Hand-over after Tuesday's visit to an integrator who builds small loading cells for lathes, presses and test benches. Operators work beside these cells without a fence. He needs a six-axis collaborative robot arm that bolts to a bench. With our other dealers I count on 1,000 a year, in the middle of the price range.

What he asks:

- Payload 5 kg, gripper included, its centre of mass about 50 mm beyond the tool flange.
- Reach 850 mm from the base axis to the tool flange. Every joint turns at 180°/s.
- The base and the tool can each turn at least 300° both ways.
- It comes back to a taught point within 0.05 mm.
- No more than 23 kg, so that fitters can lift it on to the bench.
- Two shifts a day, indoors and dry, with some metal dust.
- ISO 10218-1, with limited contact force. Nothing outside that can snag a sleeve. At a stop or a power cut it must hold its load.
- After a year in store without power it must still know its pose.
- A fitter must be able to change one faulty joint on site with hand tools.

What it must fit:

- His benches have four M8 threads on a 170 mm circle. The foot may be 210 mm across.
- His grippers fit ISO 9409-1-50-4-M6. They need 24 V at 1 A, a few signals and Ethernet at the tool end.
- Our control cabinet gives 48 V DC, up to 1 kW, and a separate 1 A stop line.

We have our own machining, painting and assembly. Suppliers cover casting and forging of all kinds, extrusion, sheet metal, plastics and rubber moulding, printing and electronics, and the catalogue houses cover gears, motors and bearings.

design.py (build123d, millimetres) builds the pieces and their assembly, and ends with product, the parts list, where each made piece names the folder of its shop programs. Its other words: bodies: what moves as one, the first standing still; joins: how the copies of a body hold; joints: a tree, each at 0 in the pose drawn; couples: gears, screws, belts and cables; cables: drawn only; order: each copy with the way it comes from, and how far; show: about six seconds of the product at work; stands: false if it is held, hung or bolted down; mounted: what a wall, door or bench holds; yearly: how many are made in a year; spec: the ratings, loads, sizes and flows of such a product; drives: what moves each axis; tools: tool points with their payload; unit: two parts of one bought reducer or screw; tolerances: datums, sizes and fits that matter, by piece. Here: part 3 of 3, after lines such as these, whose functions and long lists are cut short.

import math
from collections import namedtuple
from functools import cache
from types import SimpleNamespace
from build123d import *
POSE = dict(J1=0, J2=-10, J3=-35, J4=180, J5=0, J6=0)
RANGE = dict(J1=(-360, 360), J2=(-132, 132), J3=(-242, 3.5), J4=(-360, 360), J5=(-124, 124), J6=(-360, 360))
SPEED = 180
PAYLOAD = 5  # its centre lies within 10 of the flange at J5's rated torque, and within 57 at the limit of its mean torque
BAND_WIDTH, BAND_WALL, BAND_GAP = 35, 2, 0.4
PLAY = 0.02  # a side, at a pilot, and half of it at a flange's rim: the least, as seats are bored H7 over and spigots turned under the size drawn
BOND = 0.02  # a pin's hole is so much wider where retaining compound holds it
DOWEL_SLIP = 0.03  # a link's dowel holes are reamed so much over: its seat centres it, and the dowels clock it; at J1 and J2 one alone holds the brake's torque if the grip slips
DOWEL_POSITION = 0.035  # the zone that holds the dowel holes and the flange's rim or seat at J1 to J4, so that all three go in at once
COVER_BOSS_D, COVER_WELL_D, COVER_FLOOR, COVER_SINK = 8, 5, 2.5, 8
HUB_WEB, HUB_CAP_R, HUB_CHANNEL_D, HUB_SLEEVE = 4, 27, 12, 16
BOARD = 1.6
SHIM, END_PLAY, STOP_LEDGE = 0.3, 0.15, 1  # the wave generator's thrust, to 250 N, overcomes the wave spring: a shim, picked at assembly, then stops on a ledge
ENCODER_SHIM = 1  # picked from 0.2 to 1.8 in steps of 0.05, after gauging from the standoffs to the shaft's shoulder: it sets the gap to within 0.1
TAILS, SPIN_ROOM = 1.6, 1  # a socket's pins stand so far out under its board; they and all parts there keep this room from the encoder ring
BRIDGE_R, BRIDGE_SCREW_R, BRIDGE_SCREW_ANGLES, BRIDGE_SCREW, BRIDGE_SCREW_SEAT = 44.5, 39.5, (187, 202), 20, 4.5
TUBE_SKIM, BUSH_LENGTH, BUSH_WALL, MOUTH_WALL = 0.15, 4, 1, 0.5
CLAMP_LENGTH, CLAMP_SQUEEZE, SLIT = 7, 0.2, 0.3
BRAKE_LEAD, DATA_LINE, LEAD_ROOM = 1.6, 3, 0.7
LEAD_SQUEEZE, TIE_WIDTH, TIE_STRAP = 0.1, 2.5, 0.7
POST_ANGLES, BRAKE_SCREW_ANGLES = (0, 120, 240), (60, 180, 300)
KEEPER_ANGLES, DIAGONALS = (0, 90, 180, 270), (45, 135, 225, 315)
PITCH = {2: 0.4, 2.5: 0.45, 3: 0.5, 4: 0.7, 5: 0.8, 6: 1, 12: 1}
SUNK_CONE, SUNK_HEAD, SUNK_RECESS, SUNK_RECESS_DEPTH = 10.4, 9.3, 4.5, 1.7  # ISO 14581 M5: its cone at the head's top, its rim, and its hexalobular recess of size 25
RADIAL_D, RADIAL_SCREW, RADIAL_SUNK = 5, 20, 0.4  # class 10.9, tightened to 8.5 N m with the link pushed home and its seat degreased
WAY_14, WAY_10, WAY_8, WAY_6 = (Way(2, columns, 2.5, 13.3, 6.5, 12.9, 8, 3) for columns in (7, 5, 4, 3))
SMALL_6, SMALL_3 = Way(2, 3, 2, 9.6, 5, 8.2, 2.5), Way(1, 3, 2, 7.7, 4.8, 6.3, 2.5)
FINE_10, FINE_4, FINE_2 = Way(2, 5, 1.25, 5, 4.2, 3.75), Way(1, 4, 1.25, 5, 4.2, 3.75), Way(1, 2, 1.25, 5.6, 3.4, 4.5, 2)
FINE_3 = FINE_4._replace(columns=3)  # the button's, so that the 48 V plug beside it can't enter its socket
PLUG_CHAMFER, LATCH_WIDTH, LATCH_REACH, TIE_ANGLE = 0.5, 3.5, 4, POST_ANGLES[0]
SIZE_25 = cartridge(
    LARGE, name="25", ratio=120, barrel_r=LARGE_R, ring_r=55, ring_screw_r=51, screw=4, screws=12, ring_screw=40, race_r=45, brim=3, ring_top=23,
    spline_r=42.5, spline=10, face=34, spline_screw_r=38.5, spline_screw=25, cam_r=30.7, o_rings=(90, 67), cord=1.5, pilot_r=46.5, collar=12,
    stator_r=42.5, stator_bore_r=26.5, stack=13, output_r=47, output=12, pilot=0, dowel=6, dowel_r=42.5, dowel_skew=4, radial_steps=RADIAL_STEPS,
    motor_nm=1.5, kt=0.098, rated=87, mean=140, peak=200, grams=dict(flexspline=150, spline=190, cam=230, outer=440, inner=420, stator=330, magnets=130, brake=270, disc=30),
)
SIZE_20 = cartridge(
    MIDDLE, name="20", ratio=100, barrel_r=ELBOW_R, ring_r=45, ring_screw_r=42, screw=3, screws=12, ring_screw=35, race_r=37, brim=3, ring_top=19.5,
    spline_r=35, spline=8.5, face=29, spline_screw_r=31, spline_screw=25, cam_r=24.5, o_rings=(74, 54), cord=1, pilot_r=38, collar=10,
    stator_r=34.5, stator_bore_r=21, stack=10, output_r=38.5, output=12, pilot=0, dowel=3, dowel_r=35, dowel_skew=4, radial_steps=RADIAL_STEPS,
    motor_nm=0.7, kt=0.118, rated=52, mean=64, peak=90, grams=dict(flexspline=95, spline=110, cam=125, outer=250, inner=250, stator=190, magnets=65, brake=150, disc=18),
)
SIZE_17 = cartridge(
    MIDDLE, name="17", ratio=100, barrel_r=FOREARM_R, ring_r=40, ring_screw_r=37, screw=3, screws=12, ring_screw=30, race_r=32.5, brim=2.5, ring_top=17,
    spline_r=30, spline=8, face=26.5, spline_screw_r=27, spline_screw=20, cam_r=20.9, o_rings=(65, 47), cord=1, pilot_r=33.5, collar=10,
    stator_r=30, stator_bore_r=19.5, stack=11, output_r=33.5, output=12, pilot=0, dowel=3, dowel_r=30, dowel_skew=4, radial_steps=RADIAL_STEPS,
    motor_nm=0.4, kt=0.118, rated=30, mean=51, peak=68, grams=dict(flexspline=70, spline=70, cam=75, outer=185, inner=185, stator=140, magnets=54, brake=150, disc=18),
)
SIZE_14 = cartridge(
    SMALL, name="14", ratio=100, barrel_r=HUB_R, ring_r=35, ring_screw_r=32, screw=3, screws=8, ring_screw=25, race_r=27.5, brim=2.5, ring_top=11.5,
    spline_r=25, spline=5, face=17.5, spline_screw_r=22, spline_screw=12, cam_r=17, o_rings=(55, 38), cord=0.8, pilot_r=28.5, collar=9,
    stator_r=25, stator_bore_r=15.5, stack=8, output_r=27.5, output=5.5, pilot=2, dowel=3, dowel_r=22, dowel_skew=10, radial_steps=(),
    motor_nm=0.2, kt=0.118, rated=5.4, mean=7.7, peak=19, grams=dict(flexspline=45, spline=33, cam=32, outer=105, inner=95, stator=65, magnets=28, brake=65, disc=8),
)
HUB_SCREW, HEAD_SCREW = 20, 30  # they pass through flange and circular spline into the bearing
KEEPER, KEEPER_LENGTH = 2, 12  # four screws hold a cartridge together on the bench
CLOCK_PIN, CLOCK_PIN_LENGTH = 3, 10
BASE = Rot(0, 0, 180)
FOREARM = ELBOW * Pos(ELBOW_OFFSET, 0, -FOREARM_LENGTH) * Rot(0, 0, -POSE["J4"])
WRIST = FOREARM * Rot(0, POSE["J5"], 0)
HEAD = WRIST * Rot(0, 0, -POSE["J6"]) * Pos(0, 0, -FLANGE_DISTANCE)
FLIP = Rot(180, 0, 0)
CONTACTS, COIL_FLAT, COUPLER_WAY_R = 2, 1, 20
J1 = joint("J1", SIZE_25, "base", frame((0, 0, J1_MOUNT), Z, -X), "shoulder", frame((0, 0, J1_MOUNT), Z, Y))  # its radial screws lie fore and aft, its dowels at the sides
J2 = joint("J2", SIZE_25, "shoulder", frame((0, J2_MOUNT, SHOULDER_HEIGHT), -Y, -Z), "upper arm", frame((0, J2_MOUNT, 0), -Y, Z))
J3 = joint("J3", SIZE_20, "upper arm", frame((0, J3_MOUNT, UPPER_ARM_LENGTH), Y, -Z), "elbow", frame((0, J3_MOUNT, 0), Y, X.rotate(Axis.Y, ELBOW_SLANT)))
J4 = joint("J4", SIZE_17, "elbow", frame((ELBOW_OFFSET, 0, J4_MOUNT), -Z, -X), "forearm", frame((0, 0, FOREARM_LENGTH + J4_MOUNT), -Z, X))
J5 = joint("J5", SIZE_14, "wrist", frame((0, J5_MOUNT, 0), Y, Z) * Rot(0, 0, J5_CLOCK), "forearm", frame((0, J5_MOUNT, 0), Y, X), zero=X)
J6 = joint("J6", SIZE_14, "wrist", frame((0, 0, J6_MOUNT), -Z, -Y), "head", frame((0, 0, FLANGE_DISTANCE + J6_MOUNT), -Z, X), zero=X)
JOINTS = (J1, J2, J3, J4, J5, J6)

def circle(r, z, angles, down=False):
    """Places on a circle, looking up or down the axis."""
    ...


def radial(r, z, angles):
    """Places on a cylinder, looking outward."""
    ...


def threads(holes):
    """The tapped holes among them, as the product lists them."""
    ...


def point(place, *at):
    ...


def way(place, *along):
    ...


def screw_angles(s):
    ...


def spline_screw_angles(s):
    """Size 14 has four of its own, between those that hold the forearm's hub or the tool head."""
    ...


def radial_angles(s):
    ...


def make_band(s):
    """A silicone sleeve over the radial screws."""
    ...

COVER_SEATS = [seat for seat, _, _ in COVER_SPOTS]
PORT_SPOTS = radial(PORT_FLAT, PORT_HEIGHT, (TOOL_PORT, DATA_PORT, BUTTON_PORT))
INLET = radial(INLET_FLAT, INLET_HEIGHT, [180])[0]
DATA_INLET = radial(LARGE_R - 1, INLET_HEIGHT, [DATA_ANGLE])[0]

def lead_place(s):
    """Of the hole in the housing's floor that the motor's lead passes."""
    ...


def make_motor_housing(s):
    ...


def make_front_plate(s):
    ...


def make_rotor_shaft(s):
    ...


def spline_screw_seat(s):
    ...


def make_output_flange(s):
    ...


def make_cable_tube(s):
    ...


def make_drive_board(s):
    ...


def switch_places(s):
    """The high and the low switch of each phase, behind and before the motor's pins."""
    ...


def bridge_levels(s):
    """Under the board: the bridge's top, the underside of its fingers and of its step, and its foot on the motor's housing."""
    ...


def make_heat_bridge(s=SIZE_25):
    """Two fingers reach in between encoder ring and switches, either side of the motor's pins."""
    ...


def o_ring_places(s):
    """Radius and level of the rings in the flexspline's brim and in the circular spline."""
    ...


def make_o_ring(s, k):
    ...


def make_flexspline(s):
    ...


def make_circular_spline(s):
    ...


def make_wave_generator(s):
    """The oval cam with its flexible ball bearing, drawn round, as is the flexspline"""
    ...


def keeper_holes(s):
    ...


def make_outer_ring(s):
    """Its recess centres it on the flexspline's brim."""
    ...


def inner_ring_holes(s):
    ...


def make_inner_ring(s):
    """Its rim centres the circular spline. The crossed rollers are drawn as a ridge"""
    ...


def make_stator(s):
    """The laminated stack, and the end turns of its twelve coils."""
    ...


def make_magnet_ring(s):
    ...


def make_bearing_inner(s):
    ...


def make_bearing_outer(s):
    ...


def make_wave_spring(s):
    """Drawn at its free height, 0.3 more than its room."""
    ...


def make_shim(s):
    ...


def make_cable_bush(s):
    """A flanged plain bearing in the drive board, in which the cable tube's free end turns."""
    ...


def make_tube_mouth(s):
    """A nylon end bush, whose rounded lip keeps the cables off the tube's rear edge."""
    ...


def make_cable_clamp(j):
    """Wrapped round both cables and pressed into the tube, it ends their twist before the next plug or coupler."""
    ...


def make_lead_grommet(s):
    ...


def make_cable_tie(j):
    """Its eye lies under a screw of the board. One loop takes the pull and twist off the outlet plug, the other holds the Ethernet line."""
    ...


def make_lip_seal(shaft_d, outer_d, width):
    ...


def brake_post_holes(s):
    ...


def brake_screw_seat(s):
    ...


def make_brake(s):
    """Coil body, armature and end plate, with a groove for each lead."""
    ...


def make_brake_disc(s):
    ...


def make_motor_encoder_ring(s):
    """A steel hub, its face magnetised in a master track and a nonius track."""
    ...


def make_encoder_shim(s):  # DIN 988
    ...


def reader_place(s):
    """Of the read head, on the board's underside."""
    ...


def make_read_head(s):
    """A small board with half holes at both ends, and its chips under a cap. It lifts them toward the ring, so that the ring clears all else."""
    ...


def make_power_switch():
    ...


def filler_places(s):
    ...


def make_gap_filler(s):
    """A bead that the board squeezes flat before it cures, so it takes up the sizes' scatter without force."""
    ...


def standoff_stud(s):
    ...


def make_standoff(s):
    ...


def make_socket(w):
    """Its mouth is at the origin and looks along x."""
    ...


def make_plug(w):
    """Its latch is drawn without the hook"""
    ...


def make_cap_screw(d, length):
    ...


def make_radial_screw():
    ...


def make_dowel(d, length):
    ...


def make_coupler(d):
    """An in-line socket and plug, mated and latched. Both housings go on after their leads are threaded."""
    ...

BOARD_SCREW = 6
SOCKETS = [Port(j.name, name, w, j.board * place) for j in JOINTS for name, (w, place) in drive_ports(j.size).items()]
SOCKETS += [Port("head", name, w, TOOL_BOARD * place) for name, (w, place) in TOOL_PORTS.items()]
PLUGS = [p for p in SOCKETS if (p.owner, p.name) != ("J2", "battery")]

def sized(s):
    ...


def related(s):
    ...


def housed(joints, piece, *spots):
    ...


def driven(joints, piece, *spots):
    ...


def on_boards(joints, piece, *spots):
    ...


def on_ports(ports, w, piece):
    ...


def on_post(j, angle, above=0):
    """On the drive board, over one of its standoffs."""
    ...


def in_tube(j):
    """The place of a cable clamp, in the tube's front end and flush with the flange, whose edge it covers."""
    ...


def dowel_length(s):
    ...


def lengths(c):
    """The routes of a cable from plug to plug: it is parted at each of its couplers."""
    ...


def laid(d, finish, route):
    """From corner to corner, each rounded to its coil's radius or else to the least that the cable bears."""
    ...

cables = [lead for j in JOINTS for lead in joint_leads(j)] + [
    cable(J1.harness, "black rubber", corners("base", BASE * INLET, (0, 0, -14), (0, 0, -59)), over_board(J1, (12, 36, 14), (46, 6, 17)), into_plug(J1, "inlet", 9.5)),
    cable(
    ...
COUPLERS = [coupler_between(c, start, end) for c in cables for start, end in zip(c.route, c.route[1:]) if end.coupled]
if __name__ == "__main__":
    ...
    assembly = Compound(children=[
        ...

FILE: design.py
        *housed(sized(SIZE_25), make_cap_screw(SIZE_25.screw, SIZE_25.ring_screw), *circle(SIZE_25.ring_screw_r, SIZE_25.ring_top, screw_angles(SIZE_25))),  # Ring screw 25
        *driven(sized(SIZE_25), make_inner_ring(SIZE_25)),  # Roller bearing inner ring 25
        *driven(sized(SIZE_25), make_circular_spline(SIZE_25)),  # Circular spline 25
        *driven(sized(SIZE_25), make_output_flange(SIZE_25)),  # Output flange 25
        *driven(sized(SIZE_25), make_cable_tube(SIZE_25)),  # Cable tube 25
        *driven(sized(SIZE_25), make_o_ring(SIZE_25, 1), Pos(0, 0, o_ring_places(SIZE_25)[1][1])),  # Spline O-ring 25
        *driven(sized(SIZE_25), make_dowel(SIZE_25.dowel, dowel_length(SIZE_25)), *circle(SIZE_25.dowel_r, SIZE_25.output_front - SIZE_25.dowel - 2, SIZE_25.dowel_angles)),  # Output dowel 25
        *driven(sized(SIZE_25), make_cap_screw(SIZE_25.screw, SIZE_25.spline_screw), *circle(SIZE_25.spline_screw_r, spline_screw_seat(SIZE_25), spline_screw_angles(SIZE_25))),  # Spline screw 25
        *driven(sized(SIZE_25), make_radial_screw(), *radial(SIZE_25.barrel_r - BAND_WALL - RADIAL_SUNK, SIZE_25.radial_level, radial_angles(SIZE_25))),  # Radial screw 25
        *driven(sized(SIZE_25), make_band(SIZE_25)),  # Band 25
        *housed(sized(SIZE_20), make_motor_housing(SIZE_20)),  # Motor housing 20
        *housed(sized(SIZE_20), make_front_plate(SIZE_20)),  # Front plate 20
        *housed(sized(SIZE_20), make_stator(SIZE_20)),  # Stator 20
        *housed(sized(SIZE_20), make_magnet_ring(SIZE_20)),  # Magnet ring 20
        *housed(sized(SIZE_20), make_rotor_shaft(SIZE_20)),  # Rotor shaft 20
        *housed(sized(SIZE_20), make_wave_generator(SIZE_20)),  # Wave generator 20
        *housed(sized(SIZE_20), make_flexspline(SIZE_20)),  # Flexspline 20
        *housed(sized(SIZE_20), make_outer_ring(SIZE_20)),  # Roller bearing outer ring 20
        *housed(sized(SIZE_20), make_o_ring(SIZE_20, 0), Pos(0, 0, o_ring_places(SIZE_20)[0][1])),  # Brim O-ring 20
        *housed(sized(SIZE_20), make_cap_screw(SIZE_20.screw, SIZE_20.ring_screw), *circle(SIZE_20.ring_screw_r, SIZE_20.ring_top, screw_angles(SIZE_20))),  # Ring screw 20
        *driven(sized(SIZE_20), make_inner_ring(SIZE_20)),  # Roller bearing inner ring 20
        *driven(sized(SIZE_20), make_circular_spline(SIZE_20)),  # Circular spline 20
        *driven(sized(SIZE_20), make_output_flange(SIZE_20)),  # Output flange 20
        *driven(sized(SIZE_20), make_cable_tube(SIZE_20)),  # Cable tube 20
        *driven(sized(SIZE_20), make_o_ring(SIZE_20, 1), Pos(0, 0, o_ring_places(SIZE_20)[1][1])),  # Spline O-ring 20
        *driven(sized(SIZE_20), make_dowel(SIZE_20.dowel, dowel_length(SIZE_20)), *circle(SIZE_20.dowel_r, SIZE_20.output_front - SIZE_20.dowel - 2, SIZE_20.dowel_angles)),  # Output dowel 20
        *driven(sized(SIZE_20), make_cap_screw(SIZE_20.screw, SIZE_20.spline_screw), *circle(SIZE_20.spline_screw_r, spline_screw_seat(SIZE_20), spline_screw_angles(SIZE_20))),  # Spline screw 20
        *driven(sized(SIZE_20), make_radial_screw(), *radial(SIZE_20.barrel_r - BAND_WALL - RADIAL_SUNK, SIZE_20.radial_level, radial_angles(SIZE_20))),  # Radial screw 20
        *driven(sized(SIZE_20), make_band(SIZE_20)),  # Band 20
        *housed(sized(SIZE_17), make_motor_housing(SIZE_17)),  # Motor housing 17
        *housed(sized(SIZE_17), make_front_plate(SIZE_17)),  # Front plate 17
        *housed(sized(SIZE_17), make_stator(SIZE_17)),  # Stator 17
        *housed(sized(SIZE_17), make_magnet_ring(SIZE_17)),  # Magnet ring 17
        *housed(sized(SIZE_17), make_rotor_shaft(SIZE_17)),  # Rotor shaft 17
        *housed(sized(SIZE_17), make_wave_generator(SIZE_17)),  # Wave generator 17
        *housed(sized(SIZE_17), make_flexspline(SIZE_17)),  # Flexspline 17
        *housed(sized(SIZE_17), make_outer_ring(SIZE_17)),  # Roller bearing outer ring 17
        *housed(sized(SIZE_17), make_o_ring(SIZE_17, 0), Pos(0, 0, o_ring_places(SIZE_17)[0][1])),  # Brim O-ring 17
        *housed(sized(SIZE_17), make_cap_screw(SIZE_17.screw, SIZE_17.ring_screw), *circle(SIZE_17.ring_screw_r, SIZE_17.ring_top, screw_angles(SIZE_17))),  # Ring screw 17
        *driven(sized(SIZE_17), make_inner_ring(SIZE_17)),  # Roller bearing inner ring 17
        *driven(sized(SIZE_17), make_circular_spline(SIZE_17)),  # Circular spline 17
        *driven(sized(SIZE_17), make_output_flange(SIZE_17)),  # Output flange 17
        *driven(sized(SIZE_17), make_cable_tube(SIZE_17)),  # Cable tube 17
        *driven(sized(SIZE_17), make_o_ring(SIZE_17, 1), Pos(0, 0, o_ring_places(SIZE_17)[1][1])),  # Spline O-ring 17
        *driven(sized(SIZE_17), make_dowel(SIZE_17.dowel, dowel_length(SIZE_17)), *circle(SIZE_17.dowel_r, SIZE_17.output_front - SIZE_17.dowel - 2, SIZE_17.dowel_angles)),  # Output dowel 17
        *driven(sized(SIZE_17), make_cap_screw(SIZE_17.screw, SIZE_17.spline_screw), *circle(SIZE_17.spline_screw_r, spline_screw_seat(SIZE_17), spline_screw_angles(SIZE_17))),  # Spline screw 17
        *driven(sized(SIZE_17), make_radial_screw(), *radial(SIZE_17.barrel_r - BAND_WALL - RADIAL_SUNK, SIZE_17.radial_level, radial_angles(SIZE_17))),  # Radial screw 17
        *driven(sized(SIZE_17), make_band(SIZE_17)),  # Band 17
        *housed(sized(SIZE_14), make_motor_housing(SIZE_14)),  # Motor housing 14
        *housed(sized(SIZE_14), make_front_plate(SIZE_14)),  # Front plate 14
        *housed(sized(SIZE_14), make_stator(SIZE_14)),  # Stator 14
        *housed(sized(SIZE_14), make_magnet_ring(SIZE_14)),  # Magnet ring 14
        *housed(sized(SIZE_14), make_rotor_shaft(SIZE_14)),  # Rotor shaft 14
        *housed(sized(SIZE_14), make_wave_generator(SIZE_14)),  # Wave generator 14
        *housed(sized(SIZE_14), make_flexspline(SIZE_14)),  # Flexspline 14
        *housed(sized(SIZE_14), make_outer_ring(SIZE_14)),  # Roller bearing outer ring 14
        *housed(sized(SIZE_14), make_o_ring(SIZE_14, 0), Pos(0, 0, o_ring_places(SIZE_14)[0][1])),  # Brim O-ring 14
        *housed(sized(SIZE_14), make_cap_screw(SIZE_14.screw, SIZE_14.ring_screw), *circle(SIZE_14.ring_screw_r, SIZE_14.ring_top, screw_angles(SIZE_14))),  # Ring screw 14
        *driven(sized(SIZE_14), make_inner_ring(SIZE_14)),  # Roller bearing inner ring 14
        *driven(sized(SIZE_14), make_circular_spline(SIZE_14)),  # Circular spline 14
        *driven(sized(SIZE_14), make_output_flange(SIZE_14)),  # Output flange 14
        *driven(sized(SIZE_14), make_cable_tube(SIZE_14)),  # Cable tube 14
        *driven(sized(SIZE_14), make_o_ring(SIZE_14, 1), Pos(0, 0, o_ring_places(SIZE_14)[1][1])),  # Spline O-ring 14
        *driven(sized(SIZE_14), make_dowel(SIZE_14.dowel, dowel_length(SIZE_14)), *circle(SIZE_14.dowel_r, SIZE_14.output_front - SIZE_14.dowel - 2, SIZE_14.dowel_angles)),  # Output dowel 14
        *driven(sized(SIZE_14), make_cap_screw(SIZE_14.screw, SIZE_14.spline_screw), *circle(SIZE_14.spline_screw_r, spline_screw_seat(SIZE_14), spline_screw_angles(SIZE_14))),  # Spline screw 14
        *housed(related(SIZE_25), make_bearing_inner(SIZE_25), Pos(0, 0, SIZE_25.front_bearing), Pos(0, 0, SIZE_25.rear_bearing)),  # Ball bearing inner ring L
        *housed(related(SIZE_25), make_bearing_outer(SIZE_25), Pos(0, 0, SIZE_25.front_bearing), Pos(0, 0, SIZE_25.rear_bearing)),  # Ball bearing outer ring L
        *housed(related(SIZE_25), make_wave_spring(SIZE_25), Pos(0, 0, SIZE_25.rear_bearing - SIZE_25.spring)),  # Wave spring L
        *housed(related(SIZE_25), make_shim(SIZE_25), Pos(0, 0, SIZE_25.shim_back)),  # Shim L

        *housed(related(SIZE_25), make_lead_grommet(SIZE_25), lead_place(SIZE_25)),  # Lead grommet L
        *housed(related(SIZE_25), make_cable_bush(SIZE_25), Pos(0, 0, SIZE_25.tube_back) * FLIP),  # Rear cable bush L
        *driven(related(SIZE_25), make_tube_mouth(SIZE_25), Pos(0, 0, SIZE_25.tube_back) * FLIP),  # Tube mouth L
        *housed(related(SIZE_25), make_lip_seal(SIZE_25.journal_d, SIZE_25.seal_d, SIZE_25.seal_width), Pos(0, 0, SIZE_25.front_seal)),  # Shaft seal L
        *[j.out * Pos(0, 0, j.size.face + j.size.seal_width) * FLIP * seal for seal in [make_lip_seal(SIZE_25.end_d, SIZE_25.end_seal_d, SIZE_25.seal_width)] for j in related(SIZE_25)],  # End seal L
        *housed(related(SIZE_25), make_brake(SIZE_25)),  # Brake L
        *housed(related(SIZE_25), make_brake_disc(SIZE_25)),  # Brake disc L
        *housed(related(SIZE_25), make_motor_encoder_ring(SIZE_25)),  # Motor encoder ring L
        *housed(related(SIZE_25), make_encoder_shim(SIZE_25)),  # Encoder shim L
        *on_boards(related(SIZE_25), make_read_head(SIZE_25), reader_place(SIZE_25)),  # Encoder read head L
        *housed(related(SIZE_25), make_cap_screw(SIZE_25.post_screw, SIZE_25.brake_screw), *circle(SIZE_25.post_r, brake_screw_seat(SIZE_25), BRAKE_SCREW_ANGLES, down=True)),  # Brake screw L
        *housed(related(SIZE_25), make_standoff(SIZE_25), *circle(SIZE_25.post_r, SIZE_25.brake_back, POST_ANGLES, down=True)),  # Standoff L
        *housed(related(SIZE_25), make_drive_board(SIZE_25), Pos(0, 0, SIZE_25.board_level) * FLIP),  # Drive board L
        *[on_post(j, angle) * make_cap_screw(SIZE_25.post_screw, BOARD_SCREW) for j in related(SIZE_25) for angle in POST_ANGLES if angle != TIE_ANGLE],  # Board screw L
        *[on_post(j, TIE_ANGLE, TIE_STRAP) * make_cap_screw(SIZE_25.post_screw, BOARD_SCREW) for j in related(SIZE_25)],  # Tie screw L
        *on_boards(related(SIZE_25), make_power_switch(), *[spot * FLIP for spot in switch_places(SIZE_25)]),  # Power switch L
        *on_boards(related(SIZE_25), make_gap_filler(SIZE_25), *filler_places(SIZE_25)),  # Gap filler L
        *on_boards(related(SIZE_25), make_heat_bridge(), Pos()),  # Heat bridge L
        *on_boards(related(SIZE_25), make_cap_screw(3, BRIDGE_SCREW), *circle(BRIDGE_SCREW_R, bridge_levels(SIZE_25)[0] - BRIDGE_SCREW_SEAT, BRIDGE_SCREW_ANGLES)),  # Bridge screw L
        *housed(related(SIZE_20), make_bearing_inner(SIZE_20), Pos(0, 0, SIZE_20.front_bearing), Pos(0, 0, SIZE_20.rear_bearing)),  # Ball bearing inner ring M
        *housed(related(SIZE_20), make_bearing_outer(SIZE_20), Pos(0, 0, SIZE_20.front_bearing), Pos(0, 0, SIZE_20.rear_bearing)),  # Ball bearing outer ring M
        *housed(related(SIZE_20), make_wave_spring(SIZE_20), Pos(0, 0, SIZE_20.rear_bearing - SIZE_20.spring)),  # Wave spring M
        *housed(related(SIZE_20), make_shim(SIZE_20), Pos(0, 0, SIZE_20.shim_back)),  # Shim M
        *housed(related(SIZE_20), make_lead_grommet(SIZE_20), lead_place(SIZE_20)),  # Lead grommet M
        *housed(related(SIZE_20), make_cable_bush(SIZE_20), Pos(0, 0, SIZE_20.tube_back) * FLIP),  # Rear cable bush M
        *driven(related(SIZE_20), make_tube_mouth(SIZE_20), Pos(0, 0, SIZE_20.tube_back) * FLIP),  # Tube mouth M
        *housed(related(SIZE_20), make_lip_seal(SIZE_20.journal_d, SIZE_20.seal_d, SIZE_20.seal_width), Pos(0, 0, SIZE_20.front_seal)),  # Shaft seal M
        *[j.out * Pos(0, 0, j.size.face + j.size.seal_width) * FLIP * seal for seal in [make_lip_seal(SIZE_20.end_d, SIZE_20.end_seal_d, SIZE_20.seal_width)] for j in related(SIZE_20)],  # End seal M
        *housed(related(SIZE_20), make_brake(SIZE_20)),  # Brake M
        *housed(related(SIZE_20), make_brake_disc(SIZE_20)),  # Brake disc M
        *housed(related(SIZE_20), make_motor_encoder_ring(SIZE_20)),  # Motor encoder ring M
        *housed(related(SIZE_20), make_encoder_shim(SIZE_20)),  # Encoder shim M
        *on_boards(related(SIZE_20), make_read_head(SIZE_20), reader_place(SIZE_20)),  # Encoder read head M
        *housed(related(SIZE_20), make_cap_screw(SIZE_20.post_screw, SIZE_20.brake_screw), *circle(SIZE_20.post_r, brake_screw_seat(SIZE_20), BRAKE_SCREW_ANGLES, down=True)),  # Brake screw M
        *housed(related(SIZE_20), make_standoff(SIZE_20), *circle(SIZE_20.post_r, SIZE_20.brake_back, POST_ANGLES, down=True)),  # Standoff M
        *housed(related(SIZE_20), make_drive_board(SIZE_20), Pos(0, 0, SIZE_20.board_level) * FLIP),  # Drive board M
        *[on_post(j, angle) * make_cap_screw(SIZE_20.post_screw, BOARD_SCREW) for j in related(SIZE_20) for angle in POST_ANGLES if angle != TIE_ANGLE],  # Board screw M
        *[on_post(j, TIE_ANGLE, TIE_STRAP) * make_cap_screw(SIZE_20.post_screw, BOARD_SCREW) for j in related(SIZE_20)],  # Tie screw M
        *housed(related(SIZE_14), make_bearing_inner(SIZE_14), Pos(0, 0, SIZE_14.front_bearing), Pos(0, 0, SIZE_14.rear_bearing)),  # Ball bearing inner ring S
        *housed(related(SIZE_14), make_bearing_outer(SIZE_14), Pos(0, 0, SIZE_14.front_bearing), Pos(0, 0, SIZE_14.rear_bearing)),  # Ball bearing outer ring S
        *housed(related(SIZE_14), make_wave_spring(SIZE_14), Pos(0, 0, SIZE_14.rear_bearing - SIZE_14.spring)),  # Wave spring S
        *housed(related(SIZE_14), make_shim(SIZE_14), Pos(0, 0, SIZE_14.shim_back)),  # Shim S
        *housed(related(SIZE_14), make_lead_grommet(SIZE_14), lead_place(SIZE_14)),  # Lead grommet S
        *housed(related(SIZE_14), make_cable_bush(SIZE_14), Pos(0, 0, SIZE_14.tube_back) * FLIP),  # Rear cable bush S
        *driven(related(SIZE_14), make_tube_mouth(SIZE_14), Pos(0, 0, SIZE_14.tube_back) * FLIP),  # Tube mouth S
        *housed(related(SIZE_14), make_lip_seal(SIZE_14.journal_d, SIZE_14.seal_d, SIZE_14.seal_width), Pos(0, 0, SIZE_14.front_seal)),  # Shaft seal S
        *[j.out * Pos(0, 0, j.size.face + j.size.seal_width) * FLIP * seal for seal in [make_lip_seal(SIZE_14.end_d, SIZE_14.end_seal_d, SIZE_14.seal_width)] for j in related(SIZE_14)],  # End seal S
        *housed(related(SIZE_14), make_brake(SIZE_14)),  # Brake S
        *housed(related(SIZE_14), make_brake_disc(SIZE_14)),  # Brake disc S
        *housed(related(SIZE_14), make_motor_encoder_ring(SIZE_14)),  # Motor encoder ring S
        *housed(related(SIZE_14), make_encoder_shim(SIZE_14)),  # Encoder shim S
        *on_boards(related(SIZE_14), make_read_head(SIZE_14), reader_place(SIZE_14)),  # Encoder read head S
        *housed(related(SIZE_14), make_cap_screw(SIZE_14.post_screw, SIZE_14.brake_screw), *circle(SIZE_14.post_r, brake_screw_seat(SIZE_14), BRAKE_SCREW_ANGLES, down=True)),  # Brake screw S
        *housed(related(SIZE_14), make_standoff(SIZE_14), *circle(SIZE_14.post_r, SIZE_14.brake_back, POST_ANGLES, down=True)),  # Standoff S
        *housed(related(SIZE_14), make_drive_board(SIZE_14), Pos(0, 0, SIZE_14.board_level) * FLIP),  # Drive board S
        *[on_post(j, angle) * make_cap_screw(SIZE_14.post_screw, BOARD_SCREW) for j in related(SIZE_14) for angle in POST_ANGLES if angle != TIE_ANGLE],  # Board screw S
        *[on_post(j, TIE_ANGLE, TIE_STRAP) * make_cap_screw(SIZE_14.post_screw, BOARD_SCREW) for j in related(SIZE_14)],  # Tie screw S
        on_post(J1, TIE_ANGLE) * make_cable_tie(J1),  # Cable tie J1-1
        on_post(J2, TIE_ANGLE) * make_cable_tie(J2),  # Cable tie J2-1
        on_post(J3, TIE_ANGLE) * make_cable_tie(J3),  # Cable tie J3-1
        on_post(J4, TIE_ANGLE) * make_cable_tie(J4),  # Cable tie J4-1
        on_post(J5, TIE_ANGLE) * make_cable_tie(J5),  # Cable tie J5-1
        on_post(J6, TIE_ANGLE) * make_cable_tie(J6),  # Cable tie J6-1
        in_tube(J1) * make_cable_clamp(J1),  # Cable clamp J1-1
        in_tube(J2) * make_cable_clamp(J2),  # Cable clamp J2-1
        in_tube(J3) * make_cable_clamp(J3),  # Cable clamp J3-1
        in_tube(J4) * make_cable_clamp(J4),  # Cable clamp J4-1
        in_tube(J5) * make_cable_clamp(J5),  # Cable clamp J5-1
        in_tube(J6) * make_cable_clamp(J6),  # Cable clamp J6-1
        *[c.place * make_coupler(c.d) for c in COUPLERS if c.d == DATA_LINE],  # Data coupler
        *[c.place * make_coupler(c.d) for c in COUPLERS if c.d != DATA_LINE],  # Harness coupler
        *[j.at * spot * make_cap_screw(KEEPER, KEEPER_LENGTH) for j in JOINTS for spot in circle(j.size.ring_screw_r, j.size.shoulder + KEEPER + 0.2, KEEPER_ANGLES, down=True)],  # Keeper screw
        *[j.at * spot * make_dowel(CLOCK_PIN, CLOCK_PIN_LENGTH) for j in JOINTS for spot in circle(j.size.ring_screw_r, -0.5, [j.size.pitch], down=True)],  # Clocking pin
        *on_ports(SOCKETS, WAY_14, make_socket(WAY_14)),  # Socket 14 way
        *on_ports(PLUGS, WAY_14, make_plug(WAY_14)),  # Plug 14 way
        *on_ports(SOCKETS, WAY_10, make_socket(WAY_10)),  # Socket 10 way
        *on_ports(PLUGS, WAY_10, make_plug(WAY_10)),  # Plug 10 way
        *on_ports(SOCKETS, WAY_8, make_socket(WAY_8)),  # Socket 8 way
        *on_ports(PLUGS, WAY_8, make_plug(WAY_8)),  # Plug 8 way
        *on_ports(SOCKETS, WAY_6, make_socket(WAY_6)),  # Socket 6 way
        *on_ports(PLUGS, WAY_6, make_plug(WAY_6)),  # Plug 6 way
        *on_ports(SOCKETS, SMALL_6, make_socket(SMALL_6)),  # Socket 6 way small
        *on_ports(PLUGS, SMALL_6, make_plug(SMALL_6)),  # Plug 6 way small
        *on_ports(SOCKETS, SMALL_3, make_socket(SMALL_3)),  # Socket 3 way small
        *on_ports(PLUGS, SMALL_3, make_plug(SMALL_3)),  # Plug 3 way small
        *on_ports(SOCKETS, FINE_10, make_socket(FINE_10)),  # Socket 10 way fine
        *on_ports(PLUGS, FINE_10, make_plug(FINE_10)),  # Plug 10 way fine
        *on_ports(SOCKETS, FINE_4, make_socket(FINE_4)),  # Socket 4 way fine
        *on_ports(PLUGS, FINE_4, make_plug(FINE_4)),  # Plug 4 way fine
        *on_ports(SOCKETS, FINE_3, make_socket(FINE_3)),  # Socket 3 way fine
        *on_ports(PLUGS, FINE_3, make_plug(FINE_3)),  # Plug 3 way fine
        *on_ports(SOCKETS, FINE_2, make_socket(FINE_2)),  # Socket 2 way fine
        *on_ports(PLUGS, FINE_2, make_plug(FINE_2)),  # Plug 2 way fine
    ])


# ---------------------------------------------------------------- the product
WHITE, GREY, BRIGHT = "#e9e9e9 paint", "#9c9c9e", "aluminium"
WAY_NAMES = {
    WAY_14: "14 way", WAY_10: "10 way", WAY_8: "8 way", WAY_6: "6 way", SMALL_6: "6 way small", SMALL_3: "3 way small", FINE_10: "10 way fine", FINE_4: "4 way fine", FINE_3: "3 way fine", FINE_2: "2 way fine",
}
WAY_AMPS = {2.5: 8, 2: 3, 1.25: 1}
BALL_BEARINGS = {"L": ("6806 ball bearing 30 x 42 x 7", 24), "M": ("BEARING 6805", 22), "S": ("BEARING 6803", 8)}


def made(name, material, finish, **more):
    return {name: {"folder": name.lower().replace(" ", "_"), "material": material, "finish": finish, **more}}


def bought(name, kind, finish=None, material=None, grams=None, **more):
    given = {"finish": finish, "material": material, "grams": grams}
    return {name: {"bought": kind, **{k: v for k, v in given.items() if v}, **more}}


def thread(male, d, start, end):
    return {"male": male, "d": d, "pitch": PITCH[d], "from": [0, 0, start], "to": [0, 0, end]}


def size_pieces(s):
    n, g = s.name, s.grams
    reducer = f"strain wave reducer, hat type, size {n}, {s.ratio}:1, {s.rated} N m rated, {s.mean} mean, {s.peak} peak"
    roller = f"sealed crossed roller bearing with spigots for hat type size {n}, {2 * s.ring_r} mm"
    motor = f"frameless brushless motor {2 * s.stator_r:g} x {s.stack}, 48 V, {s.motor_nm} N m, {s.kt} N m/A, with thermistor"
    found = {
        **made(f"Motor housing {n}", "aluminium 6061-T6", BRIGHT), **made(f"Front plate {n}", "aluminium 6061-T6", BRIGHT),
        **made(f"Rotor shaft {n}", "alloy steel 42CrMo4", "steel"), **made(f"Output flange {n}", "aluminium 6061-T6", BRIGHT), **made(f"Cable tube {n}", "aluminium 6061-T6", BRIGHT),
        **bought(f"Stator {n}", motor, "copper", "steel", g["stator"]), **bought(f"Magnet ring {n}", motor, "blackened steel", "steel", g["magnets"]),
        **bought(f"Flexspline {n}", reducer, "steel", "steel", g["flexspline"]), **bought(f"Circular spline {n}", reducer, "blackened steel", "steel", g["spline"]),
        **bought(f"Wave generator {n}", reducer, "steel", "steel", g["cam"]),
        **bought(f"Roller bearing outer ring {n}", roller, "steel", "steel", g["outer"], threads=threads(keeper_holes(s))),
        **bought(f"Roller bearing inner ring {n}", roller, "steel", "steel", g["inner"], threads=threads(inner_ring_holes(s))),
        **bought(f"Ring screw {n}", f"ISO4762 M{s.screw}x{s.ring_screw}"), **bought(f"Output dowel {n}", f"ISO2338 {s.dowel}x{dowel_length(s)}"),
        **bought(f"Spline screw {n}", f"ISO4762 M{s.screw}x{s.spline_screw}"),
    }
    for name, bore in zip(("Brim", "Spline"), s.o_rings):
        found |= bought(f"{name} O-ring {n}", f"ORING {bore}x{s.cord}", "black rubber", "rubber NBR")
    if s.radial_steps:
        screw = f"hexalobular countersunk screw ISO 14581 M{RADIAL_D}x{RADIAL_SCREW}, class 10.9"
        found |= bought(f"Radial screw {n}", screw, "blackened steel", "steel", threads=[thread(True, RADIAL_D, (RADIAL_D - SUNK_CONE) / 2, -RADIAL_SCREW)])
        found |= made(f"Band {n}", "silicone", f"{GREY} plastic")
    return found


def family_pieces(s):
    n, (bearing, grams) = s.family, BALL_BEARINGS[s.family]
    brake = f"spring-applied disc brake {2 * s.brake_r} mm, 48 V 5 W, {s.brake_nm} N m"
    bush = f"flanged nylon bush {s.tube_d} x {2 * s.board_bore_r:g} x {BUSH_LENGTH}"
    posts = [thread(True, s.post_screw, 0, -standoff_stud(s)), thread(False, s.post_screw, s.post, 1)]
    return {
        **bought(f"Ball bearing inner ring {n}", bearing, "steel", "steel", round(0.35 * grams)), **bought(f"Ball bearing outer ring {n}", bearing, "steel", "steel", round(0.65 * grams)),
        **bought(f"Wave spring {n}", f"wave spring washer for a {s.bearing_d - 2 * STOP_LEDGE} mm bore", "blackened steel", "spring steel", flexible=True),
        **bought(f"Shim {n}", f"shim ring {s.bearing_d - 5} x {s.bearing_d - 0.5} x {SHIM}", "steel", "spring steel"),
        **bought(f"Rear cable bush {n}", bush, "white plastic", "PA6"),
        **bought(f"Lead grommet {n}", f"silicone sleeve grommet {s.lead_d} x {s.lead_hole} x {s.floor}", "black rubber", "silicone"),
        **bought(f"Tube mouth {n}", f"nylon end bush for a tube of {s.tube_bore} bore", "white plastic", "PA6"),
        **bought(f"Encoder shim {n}", f"shim ring DIN 988 {s.end_d} x {s.encoder_shim_d} x {ENCODER_SHIM}, picked from 0.2 to 1.8", "steel", "spring steel"),
        **bought(f"Encoder read head {n}", f"nonius encoder read head for {s.pole} mm poles with backed-up turn counter, solder-down module {s.reader} high, SPI, 5 V 60 mA", "black plastic", "FR4"),
        **bought(f"Tie screw {n}", f"ISO4762 M{s.post_screw}x{BOARD_SCREW}"),
        **bought(f"Shaft seal {n}", f"radial lip seal {s.journal_d} x {s.seal_d} x {s.seal_width} NBR", "black rubber", "rubber NBR"),
        **bought(f"End seal {n}", f"radial lip seal {s.end_d} x {s.end_seal_d} x {s.seal_width} NBR", "black rubber", "rubber NBR"),
        **bought(f"Brake {n}", brake, "zinc steel", "steel", s.grams["brake"], threads=threads(brake_post_holes(s))), **bought(f"Brake disc {n}", brake, "brown plastic", "steel", s.grams["disc"]),
        **bought(f"Motor encoder ring {n}", f"nonius magnetic encoder ring on a hub, {2 * s.encoder_r:g} mm, {s.pole_pairs} pole pairs, {s.pole} mm poles", "blackened steel", "steel"),
        **bought(f"Brake screw {n}", f"ISO4762 M{s.post_screw}x{s.brake_screw}"), **bought(f"Board screw {n}", f"ISO4762 M{s.post_screw}x{BOARD_SCREW}"),
        **bought(f"Standoff {n}", f"hexagon standoff M{s.post_screw} x {s.post}, male and female", "brass", "brass", threads=posts),
        **made(f"Drive board {n}", "FR4", "green"),
    }


def connector_pieces(w):
    kind = f"{w.rows * w.columns} pins, {w.pitch} mm pitch, {WAY_AMPS[w.pitch]} A a pin"
    return bought(f"Socket {WAY_NAMES[w]}", f"keyed board socket, {kind}, tails {BOARD + TAILS:g} long", "black plastic", "PA6") | bought(f"Plug {WAY_NAMES[w]}", f"keyed crimp plug, {kind}", "white plastic", "PA6")


M12_THREAD = [thread(True, 12, 0, -5)]
# Every screw is locked: by liquid thread locker, or by a dry patch where it passes through plastics.
pieces = {
    **made("Base", "aluminium A356", WHITE), **made("Shoulder", "aluminium A356", WHITE), **made("Upper arm", "aluminium A356", WHITE), **made("Elbow", "aluminium A356", WHITE),
    **made("Forearm", "aluminium A356", WHITE), **made("Wrist housing", "aluminium A356", WHITE),
    **made("Forearm cover", "PC-ABS", "#e9e9e9 plastic"), **made("Hub cap", "TPU", "#e9e9e9 plastic"), **made("Wrist cap", "TPU", f"{GREY} plastic"), **made("Wrist ring", "silicone", "#808082 plastic"),
    **made("Tool head", "aluminium 6061-T6", BRIGHT), **made("Bottom cover", "aluminium 5052-H32", BRIGHT), **made("Tool board", "FR4", "green"),
    **bought("Cover screw", "ISO4762 M2.5x8", "blackened steel"), **bought("Bottom screw", "ISO7380 M3x8"), **bought("Holder screw", "ISO4762 M2x6"), **bought("Earth screw", "ISO7380 M3x6"),
    **bought("Inlet screw", "ISO7380 M3x10"), **bought("Tool board screw", "ISO4762 M2x8"), **bought("Head screw", f"ISO4762 M3x{HEAD_SCREW}"), **bought("Hub screw", f"ISO4762 M3x{HUB_SCREW}"),
    **bought("Keeper screw", f"ISO4762 M{KEEPER}x{KEEPER_LENGTH}"), **bought("Clocking pin", f"ISO2338 {CLOCK_PIN}x{CLOCK_PIN_LENGTH}"),
    **bought("Hub grommet", f"rubber sleeve grommet, {HUB_CHANNEL_D - 2} bore x {HUB_SLEEVE}", "black rubber", "rubber EPDM"),
    **bought("Data coupler", "latching in-line crimp plug and socket, 8 pins, 2 mm pitch, Ethernet", "black plastic", "PA6", 2),
    **bought("Harness coupler", "latching in-line crimp plug and socket, 6 pins, 3 mm pitch, 8.5 A a pin", "black plastic", "PA6", 4),
    **made("Heat bridge L", "aluminium 6061-T6", BRIGHT), **bought("Bridge screw L", f"ISO4762 M3x{BRIDGE_SCREW}"),
    **bought("Power switch L", "MOSFET BSC040N10NS5, 100 V, 4 milliohm, 5 x 6 mm", "black plastic", "bakelite"),
    **bought("Gap filler L", "thermal gap filler, two-part silicone, 3.5 W/m K, cured in place", "blue rubber", "silicone"),
    **bought("Tool board spacer", "round spacer M2 x 3, soldered under the board", "brass", "brass"),
    **bought("Cell holder", "clip holder for one 18650 cell, with protection circuit, thermistor and leads", "black plastic", "PA6", 9),
    **bought("Backup cell", "CELL 18650"), **bought("Earth lug", "crimp ring terminal M3", "tin", "brass"),
    **bought("Inlet socket", "flanged locking socket, 48 V 25 A with earth, stop line and RS-485", "zinc steel", "zinc", 45),
    **bought("Inlet plug", "locking cable plug, 48 V 25 A with earth, stop line and RS-485", "#dcdcdc plastic", "zinc", 75),
    **bought("Data socket", "M12 socket, 8 crimp contacts, Ethernet", "chrome", "brass", 9, threads=M12_THREAD), **bought("Tool socket", "M12 socket, 12 pins, 24 V 1 A", "chrome", "brass", 9, threads=M12_THREAD),
    **bought("Lit button", "push button switch M12 with blue LED ring, 3 V", "chrome", "brass", 6, threads=M12_THREAD),
}
for s in (SIZE_25, SIZE_20, SIZE_17, SIZE_14):
    pieces |= size_pieces(s) | family_pieces(s)
for j in JOINTS:
    pieces |= bought(f"Cable tie {j.name}", f"double-loop screw-mount cable tie {TIE_WIDTH} wide, eye for M{j.size.post_screw}", "white plastic", "PA6")
    pieces |= bought(f"Cable clamp {j.name}", f"slit two-hole gland insert {j.size.tube_bore} x {CLAMP_LENGTH}, for {j.harness} and {DATA_LINE} mm", "black rubber", "rubber EPDM")
for w in WAY_NAMES:
    pieces |= connector_pieces(w)


def copies(j, kind, count=1):
    """The names of a joint's copies of one kind of piece."""
    for name, joints in ((f"{kind} {j.name}", [j]), (f"{kind} {j.size.name}", sized(j.size)), (f"{kind} {j.size.family}", related(j.size)), (kind, JOINTS)):
        if name in pieces:
            return [f"{name}-{[other.name for other in joints].index(j.name) * count + k + 1}" for k in range(count)]
    return []


def one(j, kind):
    return copies(j, kind)[0]


def several(name, count):
    return [f"{name}-{k + 1}" for k in range(count)]


def connectors(owner, kind):
    """Name and port of each Socket or Plug on a board."""
    ports = SOCKETS if kind == "Socket" else PLUGS
    return [(f"{kind} {WAY_NAMES[p.way]}-{sum(q.way == p.way for q in ports[: k + 1])}", p) for k, p in enumerate(ports) if p.owner == owner]


def connector_names(owner):
    return [name for kind in ("Socket", "Plug") for name, _ in connectors(owner, kind)]


def fixed_copies(j):
    counts = {
        "Motor housing": 1, "Front plate": 1, "Stator": 1, "Flexspline": 1, "Roller bearing outer ring": 1, "Brim O-ring": 1, "Ring screw": j.size.screws, "Keeper screw": 4, "Clocking pin": 1,
        "Ball bearing outer ring": 2, "Wave spring": 1, "Shim": 1, "Shaft seal": 1, "Lead grommet": 1, "Brake": 1, "Brake screw": 3, "Standoff": 3, "Drive board": 1, "Rear cable bush": 1,
        "Board screw": 2, "Cable tie": 1, "Tie screw": 1, "Encoder read head": 1, "Power switch": 6, "Gap filler": 2, "Heat bridge": 1, "Bridge screw": 2,
    }
    return [name for kind, count in counts.items() for name in copies(j, kind, count)] + connector_names(j.name)


def rotor_copies(j):
    counts = {"Rotor shaft": 1, "Magnet ring": 1, "Wave generator": 1, "Ball bearing inner ring": 2, "Brake disc": 1, "Encoder shim": 1, "Motor encoder ring": 1}
    return [name for kind, count in counts.items() for name in copies(j, kind, count)]


def output_copies(j):
    counts = {
        "Roller bearing inner ring": 1, "Circular spline": 1, "Spline O-ring": 1, "Output flange": 1, "Cable tube": 1, "End seal": 1, "Output dowel": 2,
        "Tube mouth": 1, "Cable clamp": 1, "Spline screw": len(spline_screw_angles(j.size)), "Radial screw": len(radial_angles(j.size)), "Band": 1,
    }
    return [name for kind, count in counts.items() for name in copies(j, kind, count)]


SHELLS = {"base": "Base-1", "shoulder": "Shoulder-1", "upper arm": "Upper arm-1", "elbow": "Elbow-1", "forearm": "Forearm-1", "wrist": "Wrist housing-1", "head": "Tool head-1"}
bodies = {link: [shell] for link, shell in SHELLS.items()}
bodies["forearm"] += ["Forearm cover-1", "Hub cap-1", "Hub grommet-1", *several("Cover screw", len(COVER_SEATS)), *several("Hub screw", SIZE_14.screws)]
bodies["wrist"] += ["Wrist cap-1", "Wrist ring-1"]
bodies["head"] += [
    "Data socket-2", "Tool socket-1", "Lit button-1", "Tool board-1", *several("Tool board spacer", 2), *several("Tool board screw", 2), *several("Head screw", SIZE_14.screws), *connector_names("head"),
]
for j in JOINTS:
    bodies[j.link] += fixed_copies(j)
    bodies[j.driven] += output_copies(j)
    bodies[f"{j.name} rotor"] = rotor_copies(j)
COUPLED = {f"{kind} coupler-{k + 1}": c for kind in ("Data", "Harness") for k, c in enumerate(c for c in COUPLERS if (c.d == DATA_LINE) == (kind == "Data"))}
for name, c in COUPLED.items():
    bodies[c.link].append(name)


def board_joins(owner, board):
    sockets = {p.name: name for name, p in connectors(owner, "Socket")}
    # Each plug is pushed in, and locked by its own latch
    return [[name, board, "solder"] for name in sockets.values()] + [[name, sockets[p.name], "press"] for name, p in connectors(owner, "Plug")]


def joint_joins(j):
    """Glue is epoxy for stator, magnets and bush, and retaining compound for the rest. A band is stretched on."""
    pairs = [
        ("Stator", "Motor housing", "glue"), ("Magnet ring", "Rotor shaft", "glue"), ("Wave generator", "Rotor shaft", "glue"), ("Motor encoder ring", "Rotor shaft", "glue"),
        ("Cable tube", "Output flange", "glue"), ("Rear cable bush", "Drive board", "glue"), ("Cable clamp", "Cable tube", "press"), ("Tube mouth", "Cable tube", "press"),
        ("Clocking pin", "Motor housing", "glue"), ("Shaft seal", "Front plate", "press"), ("End seal", "Output flange", "press"), ("Lead grommet", "Motor housing", "press"),
    ]
    found = [[one(j, a), one(j, b), how] for a, b, how in pairs]
    found += [[name, one(j, "Rotor shaft"), "press"] for name in copies(j, "Ball bearing inner ring", 2)]
    found += [[name, one(j, "Output flange"), "glue"] for name in copies(j, "Output dowel", 2)]
    found += [[name, SHELLS[j.driven], "press"] for name in copies(j, "Band")]
    found += [[name, one(j, "Drive board"), "solder"] for name in copies(j, "Encoder read head") + copies(j, "Power switch", 6)]
    found += [[name, one(j, "Heat bridge"), "glue"] for name in copies(j, "Gap filler", 2)]
    return found + board_joins(j.name, one(j, "Drive board"))


joins = [join for j in JOINTS for join in joint_joins(j)] + board_joins("head", "Tool board-1")
joins += [[name, "Tool board-1", "solder"] for name in several("Tool board spacer", 2)]
joins += [["Wrist cap-1", "Wrist housing-1", "snap"], ["Hub cap-1", "Forearm-1", "snap"], ["Wrist ring-1", "Wrist housing-1", "press"], ["Hub grommet-1", "Forearm-1", "press"], ["Backup cell-1", "Cell holder-1", "snap"]]
joins += [["Inlet plug-1", "Inlet socket-1", "press"]]  # it is pushed on, and locked by its own latch

# J5 is turned round: its housing rides on the wrist, and its output is fast to the forearm.
hinges = [
    {"name": j.name, "type": "hinge", "on": j.driven if j is J5 else j.link, "moves": j.link if j is J5 else j.driven, "at": point(j.at, 0, 0, 0), "axis": way(j.at, 0, 0, 1), "range": [end - POSE[j.name] for end in RANGE[j.name]]}
    for j in JOINTS
]
hinges[1]["after"] = {"J3": -125}  # folded, the arm would swing its wrist into the base
hinges += [{"name": f"{j.name} motor", "type": "hinge", "on": j.link, "moves": f"{j.name} rotor", "at": point(j.at, 0, 0, 0), "axis": way(j.at, 0, 0, 1)} for j in JOINTS]


def put(names, place, along=(0, 0, 1), travel=40):
    return {"put": [names] if isinstance(names, str) else names, "from": way(place, *along), "travel": travel}


def group(name, steps):
    return {"group": name, "steps": steps}


def board_steps(owner, board, place, extra=()):
    return group(f"{owner} board", [{"put": [board]}, *extra, put([name for name, _ in connectors(owner, "Socket")], place, travel=10)])


def plug_steps(owner):
    return [{"put": [name], "path": [[(0.6 * p.way.depth + 0.3) * v for v in way(p.place, 1, 0, 0)], [40 * v for v in way(p.place, 0, 0, 1)]]} for name, p in connectors(owner, "Plug")]


def cartridge_steps(j):
    """A joint as it is built and tested on the bench. Its inlet plug is listed here too, but goes in for good when the joint is offered to its link"""
    s, n, back = j.size, j.name, (0, 0, -1)
    inner, outer = copies(j, "Ball bearing inner ring", 2), copies(j, "Ball bearing outer ring", 2)
    front = lambda *kinds: put([one(j, kind) for kind in kinds], j.at, travel=110)
    rear = lambda kind, count=1: put(copies(j, kind, count), j.at, back, 60)
    cooling = [rear("Heat bridge"), rear("Bridge screw", 2), rear("Gap filler", 2)] if s is SIZE_25 else []
    return [
        group(f"{n} rotor", [{"put": copies(j, "Rotor shaft")}, front("Magnet ring"), put([inner[0], outer[0]], j.at, travel=60), put([inner[1], outer[1]], j.at, back)]),
        group(f"{n} plate", [{"put": copies(j, "Front plate")}, rear("Shaft seal")]),
        group(f"{n} output", [
            {"put": copies(j, "Output flange")}, put(copies(j, "Cable tube"), j.at, back, 20), put(copies(j, "End seal"), j.at, back, 110), put(copies(j, "Output dowel", 2), j.at),
        ]),
        board_steps(n, one(j, "Drive board"), j.board, [put(copies(j, "Encoder read head") + copies(j, "Power switch", 6), j.at, travel=10), put(copies(j, "Rear cable bush"), j.board, travel=10)]),
        group(f"{n} cartridge", [
            {"put": copies(j, "Motor housing")}, rear("Clocking pin"), front("Wave spring"), front("Shim"), front("Stator"), rear("Lead grommet"), put(f"@{n} rotor", j.at, travel=70), put(f"@{n} plate", j.at, travel=60),
            front("Brim O-ring"), front("Flexspline", "Wave generator"), front("Roller bearing outer ring", "Roller bearing inner ring"), rear("Keeper screw", 4), front("Circular spline"), front("Spline O-ring"),
            put(f"@{n} output", j.at, travel=110), put(copies(j, "Spline screw", len(spline_screw_angles(s))), j.at),
            put(copies(j, "Brake") + copies(j, "Brake disc"), j.at, back), rear("Brake screw", 3), rear("Standoff", 3), rear("Encoder shim"), rear("Motor encoder ring"), *cooling,
            put(f"@{n} board", j.at, back, 20), rear("Board screw", 2), rear("Tube mouth"), *plug_steps(n), rear("Cable tie"), rear("Tie screw"),
        ]),
    ]


def mounting_steps(j):
    """Leads are threaded with their bare contacts, which are then clicked into their housings. Their coils are laid at mid travel, and the clamp goes in last."""
    return [put(f"@{j.name} cartridge", j.at, travel=100), put(copies(j, "Ring screw", j.size.screws), j.at, travel=60), put(copies(j, "Cable clamp"), j.at, travel=15)]


def coupler_steps(link, place):
    """A coupler is mated outside the opening at place, and is then tucked in with the slack of its cable."""
    steps = []
    for name, c in COUPLED.items():
        x, y, _ = point(place.inverse() * c.place, 0, 0, 0)
        inward = [[math.hypot(x, y) * v for v in way(place, -x, -y, 0)]] if math.hypot(x, y) > COUPLER_WAY_R else []
        steps += [{"put": [name], "path": [*inward, [160 * v for v in way(place, 0, 0, 1)]]}] if c.link == link else []
    return steps


def link_steps(j, link=None, travel=45):
    """The next link goes over the output flange and is screwed from two sides; the band, parked on the barrel before it, is then rolled over the screws."""
    angles = radial_angles(j.size)
    screws = [put(name, j.out * spot, travel=22) for name, spot in zip(copies(j, "Radial screw", len(angles)), radial(0, 0, angles))]
    return [put(link or SHELLS[j.driven], j.at, travel=travel), *screws, {"put": copies(j, "Band"), "in_place": "opened"}]


def dowelled(s, place, fit_r, fit, hole_d, hole_level):
    """One half of a joint's output: it seats on the flange's face, is centred by the flange's rim, and is clocked by two dowels."""
    face, register = point(place, s.dowel_r + s.dowel / 2 + 0.5, 0, s.output_front), point(place, fit_r, 0, s.output_front - 2)
    holes = [{"at": point(place * spot, -hole_d / 2, 0, 0), "size": "H7", "position": DOWEL_POSITION} for spot in circle(s.dowel_r, hole_level, s.dowel_angles)]
    return {"datums": [face, register], "features": [{"at": register, "size": fit, "position": DOWEL_POSITION}, *holes]}


# A flange's dowel holes are reamed from a zero that is probed on its rim, a link's in the set-up that bores its seat.
tolerances = {}
for j in (J1, J2, J3, J4):
    s = j.size
    tolerances[f"Output flange {s.name}"] = dowelled(s, Pos(), s.output_r - PLAY / 2, "h7", s.dowel + BOND, s.output_front - 2)
    tolerances[SHELLS[j.driven].removesuffix("-1")] = dowelled(s, j.hub, s.output_r, "H7", s.dowel + DOWEL_SLIP, s.output_front + 2)

DOWN = (0, 0, -1)
order = [step for j in JOINTS for step in cartridge_steps(j)]

order += [
    group("bottom", [{"put": ["Bottom cover-1"]}, put("Cell holder-1", BASE), put(several("Holder screw", 2), BASE), put("Backup cell-1", BASE)]),
    board_steps("head", "Tool board-1", HEAD, [put(several("Tool board spacer", 2), HEAD, DOWN, 10)]),
    group("tool head", [
        {"put": ["Tool head-1"]}, put("@head board", HEAD), put(several("Tool board screw", 2), HEAD),
        *[put(name, HEAD * spot, travel=15) for name, spot in zip(("Tool socket-1", "Data socket-2", "Lit button-1"), PORT_SPOTS)], *plug_steps("head"),
    ]),
    group("wrist", [{"put": ["Wrist housing-1"]}, put("Wrist ring-1", J5.at, travel=20), *mounting_steps(J5), *mounting_steps(J6)]),
    group("forearm", [  # its cover is screwed on before the wrist stands in the driver's way
        {"put": ["Forearm-1"]}, {"put": ["Hub grommet-1"], "path": [[(HUB_SLEEVE + 1) * v for v in way(FOREARM, *DOWN)], [25 * v for v in way(J5.at, 0, 0, 1)]]},
        {"put": ["Forearm cover-1"], "path": [[COVER_SINK * v for v in way(FOREARM * COVER_SEATS[0], 0, 0, 1)], [100 * v for v in way(FOREARM, 1, 0, 0)]]},
        put(several("Cover screw", len(COVER_SEATS)), FOREARM * COVER_SEATS[0]),
        put("@wrist", J5.at, DOWN, 50), put(several("Hub screw", SIZE_14.screws), J5.at), put("Hub cap-1", J5.at, travel=25),
    ]),
    {"put": ["Base-1"]}, *mounting_steps(J1),
    put("Inlet socket-1", BASE * INLET), put(several("Inlet screw", 4), BASE * INLET), put("Data socket-1", BASE * DATA_INLET), put("Earth lug-1", BASE, DOWN), put("Earth screw-1", BASE, DOWN),
    *coupler_steps("base", BASE * FLIP), put("@bottom", BASE, DOWN), put(several("Bottom screw", 4), BASE, DOWN),
    *link_steps(J1), *coupler_steps("shoulder", J2.at), *mounting_steps(J2), *link_steps(J2), *coupler_steps("upper arm", J3.at), *mounting_steps(J3),
    *link_steps(J3), *coupler_steps("elbow", J4.at), *mounting_steps(J4),
    *coupler_steps("forearm", J4.at), *link_steps(J4, "@forearm", travel=90),  # the forearm's couplers are mated on J4's cables as it is offered up, and its neck goes over them
    put("@tool head", J6.at), put(several("Head screw", SIZE_14.screws), J6.at), put("Wrist cap-1", WRIST, travel=10),
    put("Inlet plug-1", BASE * INLET),
]

product = {
    "name": "Six-axis collaborative robot arm, 5 kg, mm",
    "yearly": 1000,
    "pieces": pieces,
    "bodies": bodies,
    "joins": joins,
    "joints": hinges,
    "couples": [  # the flexspline stands still and the circular spline turns, so each ratio is one more than the reducer's own
        {"follows": f"{j.name} motor", "drive": j.name, "ratio": (j.size.ratio + 1) * (-1 if j is J5 else 1), "between": [one(j, "Wave generator"), one(j, "Circular spline")], "unit": True} for j in JOINTS
    ],
    "drives": [{"joint": j.name, "by": [one(j, "Stator"), one(j, "Magnet ring")], "rated": j.size.rated, "peak": j.size.peak, "speed": SPEED, "brake": True} for j in JOINTS],
    "tools": [{"on": "Tool head-1", "at": point(HEAD, 0, 0, 0), "payload_kg": PAYLOAD}],
    "cables": [laid(c.d, c.finish, route) for c in cables for route in lengths(c)],
    "order": order,
    "tolerances": tolerances,
    "show": [
        {"move": {"J1": -35, "J2": -30, "J3": -30, "J5": -25}, "seconds": 1.2},
        {"move": {"J1": -35, "J2": -45, "J3": -25, "J5": -5, "J6": 70}, "seconds": 0.7},
        {"move": {"J1": 60, "J2": 15, "J3": -95, "J4": -90, "J5": 60, "J6": -70}, "seconds": 1.4},
        {"move": {"J1": 110, "J2": -30, "J3": -60, "J4": -180, "J5": -65, "J6": -180}, "seconds": 1.3},
        {"move": {"J1": 0, "J2": 0, "J3": 0, "J4": 0, "J5": 0, "J6": 0}, "seconds": 1.6},
    ],
    "stands": False,
    "mounted": ["Base-1"],
    "spec": {"grams": 20000, "volts": 48, "watts": 1000, "mates": [["Base-1", "PCD 170"], ["Tool head-1", "PCD 50"]]},
}
